**Kick-off: western riding spur**

Our saddlery customers want a decorated western spur for adult riders, worn in left and right pairs. A band grips the boot heel, and a blunt wheel behind it rolls along the horse's side as a signal. We plan 3,000 spurs a year. This is a middle-priced product: it may carry some handwork, but cost matters.

**Fit**
- The boot heel is 80 mm wide, with a back curve of 40 mm radius. A saddler must be able to adjust the spur cold for heels of 75 to 85 mm.
- The back of the boot is firm for only 30 mm above the heel ledge. The band must stay within that.
- The rider's strap is sold separately. Its ends are 3 to 5 mm thick, with a slit hole of 6 to 8 mm to fasten by.
- Nothing may stand proud on the boot side and scuff the leather.

**Use**
- The wheel's rim sits 60 to 80 mm behind the boot.
- The wheel turns freely both ways. No edge of it that can touch the horse may be sharper than 0.4 mm radius.
- No permanent bending under 150 N on the wheel's rim, from behind or from the side, or under 100 N on each strap end, pulling anywhere from straight up to straight forward.
- One spur weighs no more than 350 g.
- It lives outdoors with mud, rain and horse sweat. Owners expect to oil it.
- A saddler can replace a worn wheel without heat and keep the rest of the spur.

**Looks and packing**
- The side facing away from the horse carries a star pattern, bright against dark, that survives knocks. The horse's side needs no pattern.
- Each spur packs in a box 180 x 110 x 45 mm inside.

No formal standard applies. Processes and suppliers are open.

---

**What bends a spur**

The hard case is not the push from behind, which drives the band onto the boot. It is 150 N sideways on the wheel's rim, because everything between rim and boot is then a lever. The straps add 100 N at each arm, and a forward pull is worse than an upward one because it tries to tip whatever holds the strap.

I put the wheel's axle 55 mm behind the boot and 21 mm above the band's lower edge. A 32 mm rowel then reaches 71 mm back, near the middle of the allowed range, and its lowest point stays 5 mm above that edge, so the spur lies flat on its band.

**One steel body**

The band has a 40 mm inner radius and 48 mm arms that open by 3 degrees each, so the width runs from 80 mm at the curve to 85 mm at the mouth. It is 26 mm high, inside the 30 mm of firm boot. For thickness I take the side load: 150 N x 69 mm is about 10,400 N·mm at the back of the band, half to each side. At 3.5 mm the section modulus is 26 x 3.5²/6 = 53 mm³, which gives about 98 MPa. A 2 mm band would reach 300 MPa and bend, as I count on roughly 240 MPa yield from a soft cast steel. It has to be soft, or the saddler can't fit it.

The shank leaves the band at full band height, narrows, arches up and drops to a round tip of 6 mm radius. It is 10 mm thick and forked by a 3.6 mm slot, leaving two 3.2 mm cheeks. The slot's floor is 34 mm from the rowel's rim, so the cheeks carry 150 x 34 = 5,100 N·mm between them. The pin ties them together in either direction. If they share evenly, each 11.8 x 3.2 mm section (20 mm³) sees about 130 MPa. An 8 mm shank would leave 2.2 mm cheeks and 268 MPa, which is too much.

I consider bending the band from strip and welding on a plate shank and four hinge knuckles. That is six pieces to jig, with weld beads to dress beside a decorated face. Forging dies are hard to justify at 3,000 a year, but a wax die is not. So the body is one investment casting, fed through a single gate under the heavy part of the shank, and the gate is milled off. The fork is 24 mm deep and only 3.6 mm wide, too deep and thin to cast well, so it is cut in one pass. The casting is symmetric. Left and right bodies differ only in which cheek gets the larger pin hole.

**Where the strap goes**

The strap's slit hole calls for a button. The simplest place is the outer face of each arm, but there a 22 mm head and the strap end would cover the decoration. A fixed tab above the arm clears it, but with the button 19 mm above the arm's hinge line the head tops out at 59 mm, and the box is 45 mm deep. A rigid tab also can't follow the taper of the boot.

So each button sits on a hanger that swings about a pin along the top of the arm. Upright, the 3 mm leaf lies level with the band's inner face. Folded inward it stops at 100 degrees on the band's rounded edge, with the button's top at about 37 mm, the same as the top of the rowel. That stop sets the hinge axis 3.1 mm above the band. Outward, the hanger swings about 130 degrees, until the button meets the arm.

A straight forward pull puts 100 x 19 = 1,900 N·mm into a 13.4 mm barrel, or 142 N up at one end and down at the other. A pull slightly above straight forward is worst, with √(142² + 50²) = 150 N at one end. The 2.5 mm pin sees 150/4.9 = 31 MPa in shear; I estimate about 100 MPa in bending, still to be tested. The front knuckle stands on a neck about 3.6 x 4 mm, and I get about 80 MPa there.

The pin is soft wire, peened at both ends. Peening swells it to fill the 2.6 mm knuckle holes, so I bore the barrel 2.9 mm and it stays free.

The button's stem is 6.3 mm across and 6.2 mm long, which leaves 1.2 mm over the thickest strap. A 6 mm hole has to stretch by 0.3 mm, which leather does. The button is riveted through the leaf into a countersink on the boot side and dressed flush. Hangers and buttons are also investment cast steel, because the leaf with its barrel and the button with its relief would both take much cutting from solid.

**A rowel that rolls and can be changed**

The rowel is laser cut from 3.04 mm mild steel sheet, with ten parallel-sided teeth 4.7 mm wide. Tooth corners have 1.3 mm radii and the face edges are rounded 0.5 mm. It has 0.56 mm of side play and 0.4 mm on its pin, and the slot runs 2 mm past its tips so that hair and sand can fall out.

A screw would come off easily, but it can also shake loose, and a plain rivet would squeeze the fork onto the rowel. I use a shouldered rivet. Its 4.9 mm journal stops against the inside of the far cheek, a 3.4 mm tenon goes through, and only that cheek is clamped. A solid tenon would take about 9.1 mm² x 650 MPa = 5.9 kN to upset, or 313 MPa in the journal, enough to swell it. With a 2.2 mm hollow the ring is 5.3 mm² and rolls over at about 3.4 kN, or 182 MPa. The pin is 304 stainless steel, since the turning rowel would rub any coating off.

**Stars, bright on dark**

Inlaying nine bright stars means nine pockets and nine fitted pieces. I reverse it: two nickel silver sheets, 0.61 mm thick, have the stars cut out, and the dark steel shows through. One strip curves along the outward arm with six stars, and one flat plate follows the shank with three. Each star has a slit to the edge, through which the laser enters and leaves. Neither sheet runs onto the steel's rounded edges, so solder backs them to the rim. Flat blanks can be turned over, so one cutting program serves both hands.

**Putting it together**

Nothing is bought finished.

1. Solder both overlays to the drilled and slit body. A peg through the plate and the pin hole places the shank plate.
2. Brown the steel, which leaves the nickel silver bright, and brush the overlays.
3. Rivet the buttons into the hangers.
4. Hold each hanger between its knuckles, push the wire in from the open end of the arm and peen it.
5. Slide in the rowel, push the pin through from the decorated side and roll its tail. Oil the spur.

**Check against the brief**

- Heel fit: met at 80 mm. Closing the curve to 75 mm strains the band's skin by only 1.75 x (1/39.25 − 1/41.75) = 0.27 %, but the soldered strip must bend too. To be tested.
- Band height: met at the back of the boot, 26 mm. The hinge knuckles reach 32 mm, but they sit about 71 mm forward, at the boot's sides. The brief gives no firm height there, so the buyer must still say whether those 2 mm over the limit are allowed.
- Rim behind boot: met, 71 mm.
- Strap ends: met, with the 6 mm hole a tight fit.
- Boot side: met; leaf, rivet and band are level with the hangers upright.
- Rowel edges: met, 0.5 mm. Free turning both ways: met by the clearances; running in mud is to be tested.
- 150 N on the rim: to be tested. The sums give about 130 MPa, but rest on the cheeks sharing the load. One cheek alone would see 5,100/20 = 255 MPa, over the 240 I count on, so before release I must work out how much play the pin's head may have and hold it to that.
- 100 N on each strap end: to be tested; the highest estimate is 100 MPa, in the hinge pin.
- Mass: met, about 300 g (band 159, shank 60, hangers and buttons 42, the rest 38).
- Box: met, about 157 x 96 x 37 mm with the hangers folded in.
- Changing the rowel: met. File off the tail, punch out the pin, rivet in a new one.
- Weather: to be tested. Browning protects only while it is oiled.
- Decoration: met for pattern and placing; its resistance to knocks is to be tested. Off the boot, the outward button rests on the strip and will mark it in time. That stays open: the hanger needs a stop that catches it before the button lands, and the model has none yet.
- Volume: not shown. The processes suit 3,000 a year, but the handwork per spur has to be timed first. Cost: not costed.

One risk remains in the casting. The even 3.5 mm band is far from its only gate, and its middle may be spongy. Bending loads the middle of the thickness least, but that doesn't settle it. I will section a first casting, and if it is spongy the band must get gates of its own.

design.py (build123d, millimetres) builds the pieces and their assembly, and ends with product, the parts list, where each made piece names the folder of its shop programs. Its other words: bodies: what moves as one, the first standing still; joins: how the copies of a body hold; joints: a tree, each at 0 in the pose drawn; holds_by: the pair that keeps a setting, or hand, or load; stops: copies that meet at the end of a range; order: each copy with the way it comes from, and how far; show: about six seconds of the product at work; set: formed after fitting; yearly: how many are made in a year; spec: the ratings, loads, sizes and flows of such a product.

FILE: design.py
"""Western riding spur: a browned steel body with nickel silver star overlays, a rowel and two swinging strap buttons."""
from math import cos, radians, sin, tan

from build123d import *


# Heel band; the origin is on the floor, at the back of the boot
HEEL_R = 40
ARM = 48
SPLAY = 3  # each arm opens by this angle
BAND_H = 26
BAND_T = 3.5
BOOT_R, EDGE_R = 1, 0.5  # rounded edges toward the boot, and elsewhere; the overlays end where the rounding begins

# Shank
SHANK_T = 10
PIVOT = (-55, 21)
TIP_R, TIP_FROM, TIP_SWEEP = 6, 139, 183
BACK, THROAT = (30, 72), (16, 92)  # radius and sweep of the arcs that leave the tip
NECK_R, FOOT_R, BLEND_R = 15, 3, 2.5
SLOT_END = -37
SLOT_W = 3.6
NEAR_HOLE, FAR_HOLE = 5, 3.5  # in the cheeks, for the pin's journal and its tenon

# Rowel and its pin
ROWEL_D, ROOT_D = 32, 21
ROWEL_T = 3.04  # 11 gauge sheet
TEETH, TOOTH_W = 10, 4.7
TOOTH_R, GULLET_R = 1.3, 0.7
JOURNAL_D, PIN_TENON_D, LEAD_IN = NEAR_HOLE - 0.1, FAR_HOLE - 0.1, 0.2
ROWEL_BORE = JOURNAL_D + 0.4
HEAD_D, HEAD_H, HEAD_RIM = 8.5, 3.2, 0.5
TAIL_D, HOLLOW_D, HOLLOW_L = 5.4, 2.2, 0.5  # the hollow tail rolls over at a force too low to swell the journal
DRILL_ANGLE = 118  # at the bottom of the hollow

# Hinges
HINGE_L, KNUCKLE_L = 26, 6
UNDERCUT_L, UNDERCUT_H = 2.4, 1  # the gap under the barrel runs on under both knuckles
HINGE_AT = 14.3  # its middle, from the arm's end
KNUCKLE_R, KNUCKLE_END_R, KNUCKLE_LEAN = 2.75, 0.8, 30
RAMP_L, RAMP_H, RAMP_R = 3, 4, 1.5  # up to the first knuckle
END_PLAY = 0.6
WIRE_D, KNUCKLE_HOLE, BARREL_BORE = 2.5, 2.6, 2.9  # the barrel stays free on a pin that has swollen to fill the knuckles
PEEN_D, PEEN_H = 3.6, 0.5  # countersink and peened dome at both ends of the pin
FOLD_IN = 100  # from upright, until the leaf lies on the band's edge
FOLD_OUT_NEAR, FOLD_OUT_FAR = 128, 131.3  # until the button meets the overlay or the band

# Hanger and button
REACH = 19  # hinge axis to button
LEAF_T, LEAF_R = 3, 6
WING_FROM, WING_TO, WING_R = 3.6, 7.5, 1.5
WAIST_AT, WAIST_R = 10, 7
BUTTON_D, BUTTON_H, BUTTON_RIM, RIM_R = 22, 4.8, 1.9, 2
STEM_D, STEM_L = 6.3, 6.2  # for a strap end 3 to 5 thick
TENON_HOLE, SINK_D = 4, 7
TENON_D = TENON_HOLE - 0.1  # as turned
FIELD_D, RELIEF, PIP_D = 17, 0.4, 3.4
PETALS, PETAL_L, PETAL_W, PETAL_AT = 12, 5.4, 2, 5.2

# Overlays
OVERLAY_T = 0.61  # stock sheet
SOLDER = 0.05
STRIP_Z, STRIP_H = EDGE_R, 24
STRIP_ARM = ARM - EDGE_R  # short of the arm's rounded end, so that solder backs all of it
STRIP_FROM = 14  # angle round the heel
STARS, STAR_R, STAR_Z = 6, 7.4, 12.4
STAR_FIRST, STAR_PITCH = 9.2, 16.6  # from the strip's end
STAR_WAIST = 0.41
SLIT_W, HAIRLINE_W = 0.6, 0.25  # wide enough for the beam to go in and out
PLATE_TIP_R, PLATE_BACK, PLATE_THROAT = TIP_R - EDGE_R, (BACK[0] - EDGE_R, BACK[1]), (17.5, 93)
PLATE_END = -5.5
PLATE_HOLE = NEAR_HOLE + 0.2  # a peg through it and the cheek places the plate for soldering
SHANK_STARS = [(-49.5, 25.5, 3.3, 122), (-32.1, 28.1, 3.9, 78), (-15.7, 21, 4.9, 52)]  # x, z, radius, way of the slit

# The hinge stands just so high that the folded leaf stops on the band's rounded edge
HINGE_Z = BAND_H - BOOT_R + (KNUCKLE_R + BOOT_R - (KNUCKLE_R - BOOT_R) * cos(radians(FOLD_IN))) / sin(radians(FOLD_IN))
NEAR_HINGE = Pos(HEEL_R, 0) * Rot(Z=-SPLAY) * Pos(ARM - HINGE_AT, -HEEL_R - KNUCKLE_R, HINGE_Z)
FAR_HINGE = Pos(HEEL_R, 0) * Rot(Z=SPLAY) * Pos(ARM - HINGE_AT, HEEL_R + KNUCKLE_R, HINGE_Z)
HINGE_ENDS = [hinge * Rot(Y=side) * Pos(Z=HINGE_L / 2) for hinge in (NEAR_HINGE, FAR_HINGE) for side in (90, -90)]
GAP_L = HINGE_L - 2 * KNUCKLE_L
BARREL_L = GAP_L - END_PLAY
DRILL_POINT = tan(radians(90 - DRILL_ANGLE / 2))  # the point's length to the drill's radius
STRIP_R = HEEL_R + BAND_T + SOLDER
GRIP = SHANK_T + SOLDER + OVERLAY_T
JOURNAL_L = GRIP - (SHANK_T - SLOT_W) / 2  # its shoulder holds the far cheek off the rowel


def heel_line(radius, start=0, arm=ARM):
    """Round the heel from the start angle, and on along the near arm."""
    with BuildLine() as line:
        curve = CenterArc((HEEL_R, 0), radius, 180 + start, 90 - SPLAY - start)
        PolarLine(curve @ 1, arm, direction=curve % 1)
    return line.wire()


def neck_arcs(tip_r, back, throat):
    """The shank's round tip, its arched back and its throat."""
    with BuildLine():
        tip = CenterArc(PIVOT, tip_r, TIP_FROM, TIP_SWEEP)
        upper = JernArc(tip @ 0, -(tip % 0), back[0], -back[1])
        lower = JernArc(tip @ 1, tip % 1, throat[0], -throat[1])
    return tip, upper, lower


def star(radius, slit_w):
    """A five-pointed star, with a slit that runs out of the point on +x."""
    with BuildSketch() as sketch:
        Polygon(*[Vector(radius * (STAR_WAIST if k % 2 else 1), 0).rotate(Axis.Z, 36 * k) for k in range(10)], align=None)
        Rectangle(3 * radius, slit_w, align=(Align.MIN, Align.CENTER))
    return sketch.sketch


def knuckles():
    """The two knuckles of the near hinge, level with the band on the boot's side."""
    outside, top = KNUCKLE_R - BAND_T, BAND_H - HINGE_Z
    with BuildPart() as pair:
        with BuildSketch(Plane.YZ):
            with BuildLine():
                crown = CenterArc((0, 0), KNUCKLE_R, 0, 180 + KNUCKLE_LEAN)
                lean = PolarLine(crown @ 1, outside - (crown @ 1).X, KNUCKLE_LEAN - 90, length_mode=LengthMode.HORIZONTAL)
                Polyline(lean @ 1, (KNUCKLE_R, (lean @ 1).Y), crown @ 0)
            make_face()
        extrude(amount=HINGE_L / 2, both=True)
        fillet([edge for edge in pair.faces().filter_by(Axis.X).edges() if edge.bounding_box().max.Z > top], KNUCKLE_END_R)
        Box(GAP_L, BAND_H, BAND_H, mode=Mode.SUBTRACT)
        fillet([edge for edge in pair.edges(Select.LAST) if edge.bounding_box().max.Z > top], EDGE_R)
    return pair.part.moved(NEAR_HINGE)


def undercut(reach=BAND_T):
    """The slot along the top of the near arm, from the boot's side outward."""
    with BuildPart() as slot:
        with BuildSketch(Plane.XZ.offset(-NEAR_HINGE.position.Y - BAND_T)):
            with Locations((NEAR_HINGE.position.X, BAND_H + UNDERCUT_H / 2)):
                SlotOverall(GAP_L + 2 * UNDERCUT_L, UNDERCUT_H)
        extrude(amount=BAND_T + reach)
    return slot.part


def body_casting():
    """Band, shank and knuckles, before the fork is slit and the holes are drilled."""
    tip, upper, lower = neck_arcs(TIP_R, BACK, THROAT)
    boot = heel_line(HEEL_R)
    step = NEAR_HINGE.position.X - HINGE_L / 2 + KNUCKLE_END_R
    with BuildPart() as body:
        with BuildSketch() as plan:
            add(heel_line(HEEL_R + BAND_T / 2))
            trace(line_width=BAND_T)
            mirror(about=Plane.XZ)
            with Locations((-BAND_T / 2, 0)):
                Rectangle(2 * HEEL_R, SHANK_T, align=(Align.MAX, Align.CENTER))
            fillet(plan.vertices().filter_by_position(Axis.X, -BAND_T, -BAND_T / 2), BLEND_R)
        extrude(amount=2 * BAND_H)
        with BuildSketch(Plane.XZ) as side:
            with BuildLine():
                add([tip, upper, lower])
                neck = IntersectingLine(upper @ 1, upper % 1, Edge.make_line((-ARM, BAND_H), (ARM, BAND_H)))
                foot = IntersectingLine(lower @ 1, lower % 1, Edge.make_line((-ARM, 0), (ARM, 0)))
                Polyline(neck @ 1, (2 * ARM, BAND_H), (2 * ARM, 0), foot @ 1)
            make_face()
            fillet(side.vertices().sort_by_distance(neck @ 1)[0], NECK_R)
            fillet(side.vertices().sort_by_distance(foot @ 1)[0], FOOT_R)
            with Locations((step, BAND_H)):
                Polygon((-RAMP_L, 0), (2 * RAMP_R, 0), (2 * RAMP_R, RAMP_H), (0, RAMP_H), align=None)
            fillet(side.vertices().filter_by_position(Axis.X, step - 2 * RAMP_L, step + 2 * RAMP_L), RAMP_R)
        extrude(amount=2 * HEEL_R, both=True, mode=Mode.INTERSECT)
        ends = [edge for edge in body.edges() if edge.center().X > NEAR_HINGE.position.X and edge.length < 2 * BAND_T]
        fillet([edge for edge in body.edges() if boot.distance_to((edge.center().X, -abs(edge.center().Y))) < 0.01] + ends, BOOT_R)
        fillet(body.edges(), EDGE_R)
        add([knuckles(), knuckles().mirror(Plane.XZ)])
        add([undercut(), undercut().mirror(Plane.XZ)], mode=Mode.SUBTRACT)
    return body.part


def make_body():
    """The casting with its fork, the stepped hole for the rowel's pin, and through holes for the hinge pins."""
    with BuildPart() as body:
        add(body_casting())
        with Locations((SLOT_END, 0, BAND_H)):
            Box(ROWEL_D, SLOT_W, 2 * BAND_H, align=(Align.MAX, Align.CENTER, Align.CENTER), mode=Mode.SUBTRACT)
        with Locations(Plane.XZ * Pos(PIVOT) * Pos(Z=SHANK_T / 2)):
            CounterBoreHole(FAR_HOLE / 2, NEAR_HOLE / 2, SHANK_T / 2, SHANK_T)
        with Locations(*HINGE_ENDS):
            CounterSinkHole(KNUCKLE_HOLE / 2, PEEN_D / 2, HINGE_L / 2, counter_sink_angle=90)
    return body.part


def rowel_outline():
    """Blunt, parallel-sided teeth round a disc."""
    with BuildSketch() as wheel:
        with PolarLocations(0, TEETH // 2, 90, 180):
            Rectangle(2 * ROWEL_D, TOOTH_W)
        Circle(ROWEL_D / 2, mode=Mode.INTERSECT)
        Circle(ROOT_D / 2)
        fillet([v for v in wheel.vertices() if Vector(v).length > ROOT_D / 2 + 1], TOOTH_R)
        fillet([v for v in wheel.vertices() if Vector(v).length < ROOT_D / 2 + 1], GULLET_R)
    return wheel.sketch


def make_rowel():
    with BuildPart() as rowel:
        extrude(rowel_outline(), ROWEL_T)
        fillet(rowel.faces().filter_by(Axis.Z).edges(), EDGE_R)
        Hole(ROWEL_BORE / 2)
    return rowel.part


def make_rowel_pin(tail=None):
    """A dome-headed shoulder rivet with a hollow end; with a length for the tail, as it is before setting."""
    journal, tenon, hollow = JOURNAL_D / 2, PIN_TENON_D / 2, HOLLOW_D / 2
    with BuildPart() as pin:
        with BuildSketch(Plane.XZ):
            with BuildLine():
                crown = TangentArc((0, HEAD_H), (HEAD_D / 2, HEAD_RIM), tangent=(1, 0))
                stem = Polyline(crown @ 1, (HEAD_D / 2, 0), (journal, 0), (journal, LEAD_IN - JOURNAL_L), (journal - LEAD_IN, -JOURNAL_L),
                                (tenon, -JOURNAL_L), (tenon, -GRIP))
                if tail:
                    end = Polyline(stem @ 1, (tenon, LEAD_IN - GRIP - tail), (tenon - LEAD_IN, -GRIP - tail), (hollow, -GRIP - tail))
                else:
                    end = TangentArc(Line(stem @ 1, (TAIL_D / 2, -GRIP)) @ 1, (hollow, -GRIP), tangent=(0, -1))
                Polyline(end @ 1, (hollow, HOLLOW_L - GRIP), (0, HOLLOW_L - GRIP + hollow * DRILL_POINT), crown @ 0)
            make_face()
        revolve(axis=Axis.Z)
    return pin.part


def hanger_casting():
    """A bell-shaped leaf on a barrel, lying on the side that faces the boot; the hinge axis is x."""
    with BuildPart() as hanger:
        with BuildSketch(Plane.XY.offset(-KNUCKLE_R)) as leaf:
            with BuildLine():
                Polyline((0, 0), (BARREL_L / 2 - EDGE_R, 0), (BARREL_L / 2 - EDGE_R, WING_FROM), (HINGE_L / 2, WING_FROM),
                         (HINGE_L / 2, WING_TO), (LEAF_R, WAIST_AT), (LEAF_R, REACH))
                RadiusArc((LEAF_R, REACH), (0, REACH + LEAF_R), -LEAF_R)
                mirror(about=Plane.YZ)
            make_face()
            fillet(leaf.vertices().filter_by_position(Axis.Y, WAIST_AT - 1, WAIST_AT + 1), WAIST_R)
            fillet([v for v in leaf.vertices() if abs(v.X) > HINGE_L / 2 - 0.1], WING_R)
        extrude(amount=LEAF_T)
        fillet([edge for edge in hanger.faces().filter_by(Axis.Z).edges() if edge.center().Y > WING_FROM - 0.1], EDGE_R)
        with BuildSketch():
            RectangleRounded(BARREL_L, 2 * KNUCKLE_R, EDGE_R)
            split(bisect_by=Plane.XZ)
        revolve(axis=Axis.X)
    return hanger.part


def make_hanger():
    with BuildPart() as hanger:
        add(hanger_casting())
        Cylinder(BARREL_BORE / 2, HINGE_L, rotation=(0, 90, 0), mode=Mode.SUBTRACT)
        with Locations(Pos(0, REACH, -KNUCKLE_R) * Rot(X=180)):
            CounterSinkHole(TENON_HOLE / 2, SINK_D / 2, counter_sink_angle=90)
    return hanger.part


def dome(drop=0):
    """The button's head, with its crown lowered by drop."""
    top, rim = STEM_L + BUTTON_H - drop, STEM_L + BUTTON_RIM - drop
    with BuildPart() as head:
        with BuildSketch(Plane.XZ) as section:
            with BuildLine():
                TangentArc((0, top), (BUTTON_D / 2, rim), tangent=(1, 0))
                Polyline((BUTTON_D / 2, rim), (BUTTON_D / 2, STEM_L), (0, STEM_L), (0, top))
            make_face()
            fillet(section.vertices().group_by(Axis.X)[-1].sort_by(Axis.Y)[-1], RIM_R)
        revolve(axis=Axis.Z)
    return head.part


def make_button(tenon=None):
    """A strap button with a rosette in relief; with a length for the tenon, as it is before peening."""
    with BuildPart() as relief:
        with BuildSketch():
            Circle(FIELD_D / 2)
            Circle(PIP_D / 2, mode=Mode.SUBTRACT)
            with PolarLocations(PETAL_AT, PETALS):
                Ellipse(PETAL_L / 2, PETAL_W / 2, mode=Mode.SUBTRACT)
        extrude(amount=STEM_L + 2 * BUTTON_H)
        add(dome(RELIEF), mode=Mode.SUBTRACT)
        Cylinder(BUTTON_D, 2 * STEM_L, mode=Mode.SUBTRACT)
    with BuildPart() as button:
        add(dome())
        add(relief.part, mode=Mode.SUBTRACT)
        Cylinder(STEM_D / 2, STEM_L, align=(Align.CENTER, Align.CENTER, Align.MIN))
        fillet(button.edges().filter_by_position(Axis.Z, STEM_L - 0.1, STEM_L + 0.1), EDGE_R)
        if tenon:
            Cylinder(TENON_D / 2, tenon, align=(Align.CENTER, Align.CENTER, Align.MAX))
        else:  # swollen to fill the leaf's hole and countersink
            with Locations((0, 0, -LEAF_T)):
                Cylinder(TENON_HOLE / 2, LEAF_T, align=(Align.CENTER, Align.CENTER, Align.MIN))
                Cone(SINK_D / 2, TENON_HOLE / 2, (SINK_D - TENON_HOLE) / 2, align=(Align.CENTER, Align.CENTER, Align.MIN))
    return button.part


def make_hinge_pin():
    """Soft wire, peened at both ends until it fills the knuckles and their countersinks; its axis is x."""
    end, hole = HINGE_L / 2, KNUCKLE_HOLE / 2
    with BuildPart() as pin:
        with BuildSketch():
            with BuildLine():
                head = TangentArc((end + PEEN_H, 0), (end, PEEN_D / 2), tangent=(0, 1))
                Polyline(head @ 1, (end - PEEN_D / 2 + hole, hole), (GAP_L / 2, hole), (GAP_L / 2, WIRE_D / 2), (0, WIRE_D / 2), (0, 0), head @ 0)
            make_face()
            mirror(about=Plane.YZ)
        revolve(axis=Axis.X)
    return pin.part


def make_band_overlay():
    """A curved strip; the dark band shows through its row of stars."""
    middle = heel_line(STRIP_R + OVERLAY_T / 2, STRIP_FROM, STRIP_ARM)
    with BuildPart() as strip:
        with BuildSketch(Plane.XY.offset(STRIP_Z)):
            add(middle)
            trace(line_width=OVERLAY_T)
        extrude(amount=STRIP_H)
        fillet([edge for edge in strip.edges() if edge.length < 2 * OVERLAY_T and (edge @ 0.5 - middle @ 1).X > -1], EDGE_R)  # the corners at the arm's end
        for k in range(STARS):
            along = 1 - (STAR_FIRST + k * STAR_PITCH) / middle.length
            with BuildSketch(Plane(middle @ along + Vector(0, 0, STAR_Z), x_dir=(0, 0, -1), z_dir=(middle % along).cross(Vector(0, 0, 1)))):
                add(star(STAR_R, SLIT_W))
            extrude(amount=BAND_T, both=True, mode=Mode.SUBTRACT)
    return strip.part


def make_shank_overlay():
    """A flat plate just inside the shank's outline, with three stars."""
    tip, upper, lower = neck_arcs(PLATE_TIP_R, PLATE_BACK, PLATE_THROAT)
    end = Edge.make_line((PLATE_END, 0), (PLATE_END, BAND_H))
    with BuildPart() as plate:
        with BuildSketch():
            with BuildLine():
                add([tip, upper, lower])
                Line(IntersectingLine(upper @ 1, upper % 1, end) @ 1, IntersectingLine(lower @ 1, lower % 1, end) @ 1)
            make_face()
            for x, z, radius, way in SHANK_STARS:
                with Locations(Pos(x, z) * Rot(Z=way)):
                    add(star(radius, HAIRLINE_W), mode=Mode.SUBTRACT)
            with Locations(PIVOT):
                Circle(PLATE_HOLE / 2, mode=Mode.SUBTRACT)
        extrude(amount=OVERLAY_T)
    return plate.part


AXLE = Pos(PIVOT[0], 0, PIVOT[1]) * Rot(X=90)  # its z points to the decorated side
NEAR_HANGER = NEAR_HINGE * Rot(X=90 - FOLD_IN)
FAR_HANGER = FAR_HINGE * Rot(Z=180) * Rot(X=90 + FOLD_OUT_FAR)
ON_LEAF = Pos(0, REACH, LEAF_T - KNUCKLE_R)

if __name__ == "__main__":
    hanger, button, hinge_pin = make_hanger(), make_button(), make_hinge_pin()
    assembly = Compound(children=[
        Location() * make_body(),  # Body-1
        Location() * make_band_overlay(),  # Band overlay-1
        Pos(Y=-SHANK_T / 2 - SOLDER) * Rot(X=90) * make_shank_overlay(),  # Shank overlay-1
        AXLE * Pos(Z=-ROWEL_T / 2) * make_rowel(),  # Rowel-1
        AXLE * Pos(Z=GRIP - SHANK_T / 2) * make_rowel_pin(),  # Rowel pin-1
        *[place * hanger for place in (NEAR_HANGER, FAR_HANGER)],  # Hanger
        *[place * ON_LEAF * button for place in (NEAR_HANGER, FAR_HANGER)],  # Button
        *[place * hinge_pin for place in (NEAR_HINGE, FAR_HINGE)],  # Hinge pin
    ])


def way(place, x, y, z):
    """A direction of that place, in the product's frame."""
    return list((place * Pos(x, y, z)).position - place.position)


BROWNED, BRUSHED = "#322624 blackened steel", "#bdb79f nickel silver"
product = {
    "name": "Western riding spur",
    "yearly": 3000,
    "pieces": {
        "Body": {"folder": "body", "material": "cast steel", "finish": BROWNED},
        "Band overlay": {"folder": "band_overlay", "material": "nickel silver", "finish": BRUSHED},
        "Shank overlay": {"folder": "shank_overlay", "material": "nickel silver", "finish": BRUSHED},
        "Rowel": {"folder": "rowel", "material": "mild steel S235", "finish": BROWNED},
        "Rowel pin": {"folder": "rowel_pin", "material": "stainless steel 304", "finish": "polished stainless steel", "set": True},
        "Hanger": {"folder": "hanger", "material": "cast steel", "finish": BROWNED},
        "Button": {"folder": "button", "material": "cast steel", "finish": BROWNED, "set": True},
        "Hinge pin": {"folder": "hinge_pin", "material": "cold-heading steel C10C", "finish": BROWNED, "set": True},
    },
    "bodies": {"frame": ["Body-1"], "rowel": ["Rowel-1"], "near hanger": ["Hanger-1", "Button-1"], "far hanger": ["Hanger-2", "Button-2"]},
    "joins": [
        ["Band overlay-1", "Body-1", "solder"],  # tin-silver solder over the whole back, before the steel is browned
        ["Shank overlay-1", "Body-1", "solder"],
        ["Rowel pin-1", "Body-1", "stake"],  # the far cheek is clamped between the shoulder and the rolled tail
        *[[f"Button-{n}", f"Hanger-{n}", "stake"] for n in (1, 2)],  # peened into the countersink and dressed flush
        *[[f"Hinge pin-{n}", "Body-1", "stake"] for n in (1, 2)],  # peened at both ends; with one head drilled off it can be punched out
    ],
    "joints": [
        {"name": "roll", "type": "hinge", "on": "frame", "moves": "rowel", "at": list(AXLE.position), "axis": [0, 1, 0]},
        # The hangers swing freely and lie on their stops; in use the strap holds them up against the boot
        {"name": "near swing", "type": "hinge", "on": "frame", "moves": "near hanger", "at": list(NEAR_HINGE.position),
         "axis": way(NEAR_HINGE, 1, 0, 0), "range": [0, FOLD_IN + FOLD_OUT_NEAR], "holds_by": "hand"},
        {"name": "far swing", "type": "hinge", "on": "frame", "moves": "far hanger", "at": list(FAR_HINGE.position),
         "axis": way(FAR_HINGE, 1, 0, 0), "range": [0, FOLD_OUT_FAR + FOLD_IN], "holds_by": "hand"},
    ],
    "stops": [
        {"joint": "near swing", "at": 0, "between": ["Hanger-1", "Body-1"]},
        {"joint": "near swing", "at": FOLD_IN + FOLD_OUT_NEAR, "between": ["Button-1", "Band overlay-1"]},
        {"joint": "far swing", "at": 0, "between": ["Button-2", "Body-1"]},
        {"joint": "far swing", "at": FOLD_OUT_FAR + FOLD_IN, "between": ["Hanger-2", "Body-1"]},
    ],
    "order": [
        {"put": ["Body-1"]},
        {"put": ["Band overlay-1"], "from": [-0.5, -1, 0], "travel": 40},
        {"put": ["Shank overlay-1"], "from": [0, -1, 0], "travel": 50},
        {"group": "near hanger", "steps": [{"put": ["Hanger-1"]}, {"put": ["Button-1"], "from": way(NEAR_HANGER, 0, 0, 1), "travel": 15}]},
        {"put": ["@near hanger"], "from": [0, 0, 1], "travel": 30},
        {"group": "far hanger", "steps": [{"put": ["Hanger-2"]}, {"put": ["Button-2"], "from": way(FAR_HANGER, 0, 0, 1), "travel": 15}]},
        {"put": ["@far hanger"], "from": way(FAR_HINGE, 0, 1, 0), "travel": 30},
        {"put": ["Hinge pin-1"], "from": way(NEAR_HINGE, 1, 0, 0), "travel": 30},
        {"put": ["Hinge pin-2"], "from": way(FAR_HINGE, 1, 0, 0), "travel": 30},
        {"put": ["Rowel-1"], "from": [-1, 0, 0], "travel": 40},
        {"put": ["Rowel pin-1"], "from": [0, -1, 0], "travel": 20},
    ],
    "show": [
        {"move": {"near swing": FOLD_IN, "far swing": FOLD_OUT_FAR}, "seconds": 1.5},
        {"move": {"roll": 720}, "seconds": 3, "steady": True},
        {"move": {"near swing": 0, "far swing": 0}, "seconds": 1.5},
    ],

    "spec": {
        "use": "outdoor",
        "loads": [
            {"on": "Rowel-1", "newtons": 150, "way": [1, -1, 0]},  # the horse's side, with the heel turned in
            {"on": "Rowel-1", "newtons": 150, "way": [0, 1, 0]},  # a knock square on its side
            # The strap pulls up along the leaf, and forward over the instep; in use the leaf stands upright
            *[{"on": "Button-1", "newtons": 100, "way": way(NEAR_HANGER, forward, 1, 0)} for forward in (0, 2)],
            *[{"on": "Button-2", "newtons": 100, "way": way(FAR_HANGER, -forward, 1, 0)} for forward in (0, 2)],
        ],
    },
}
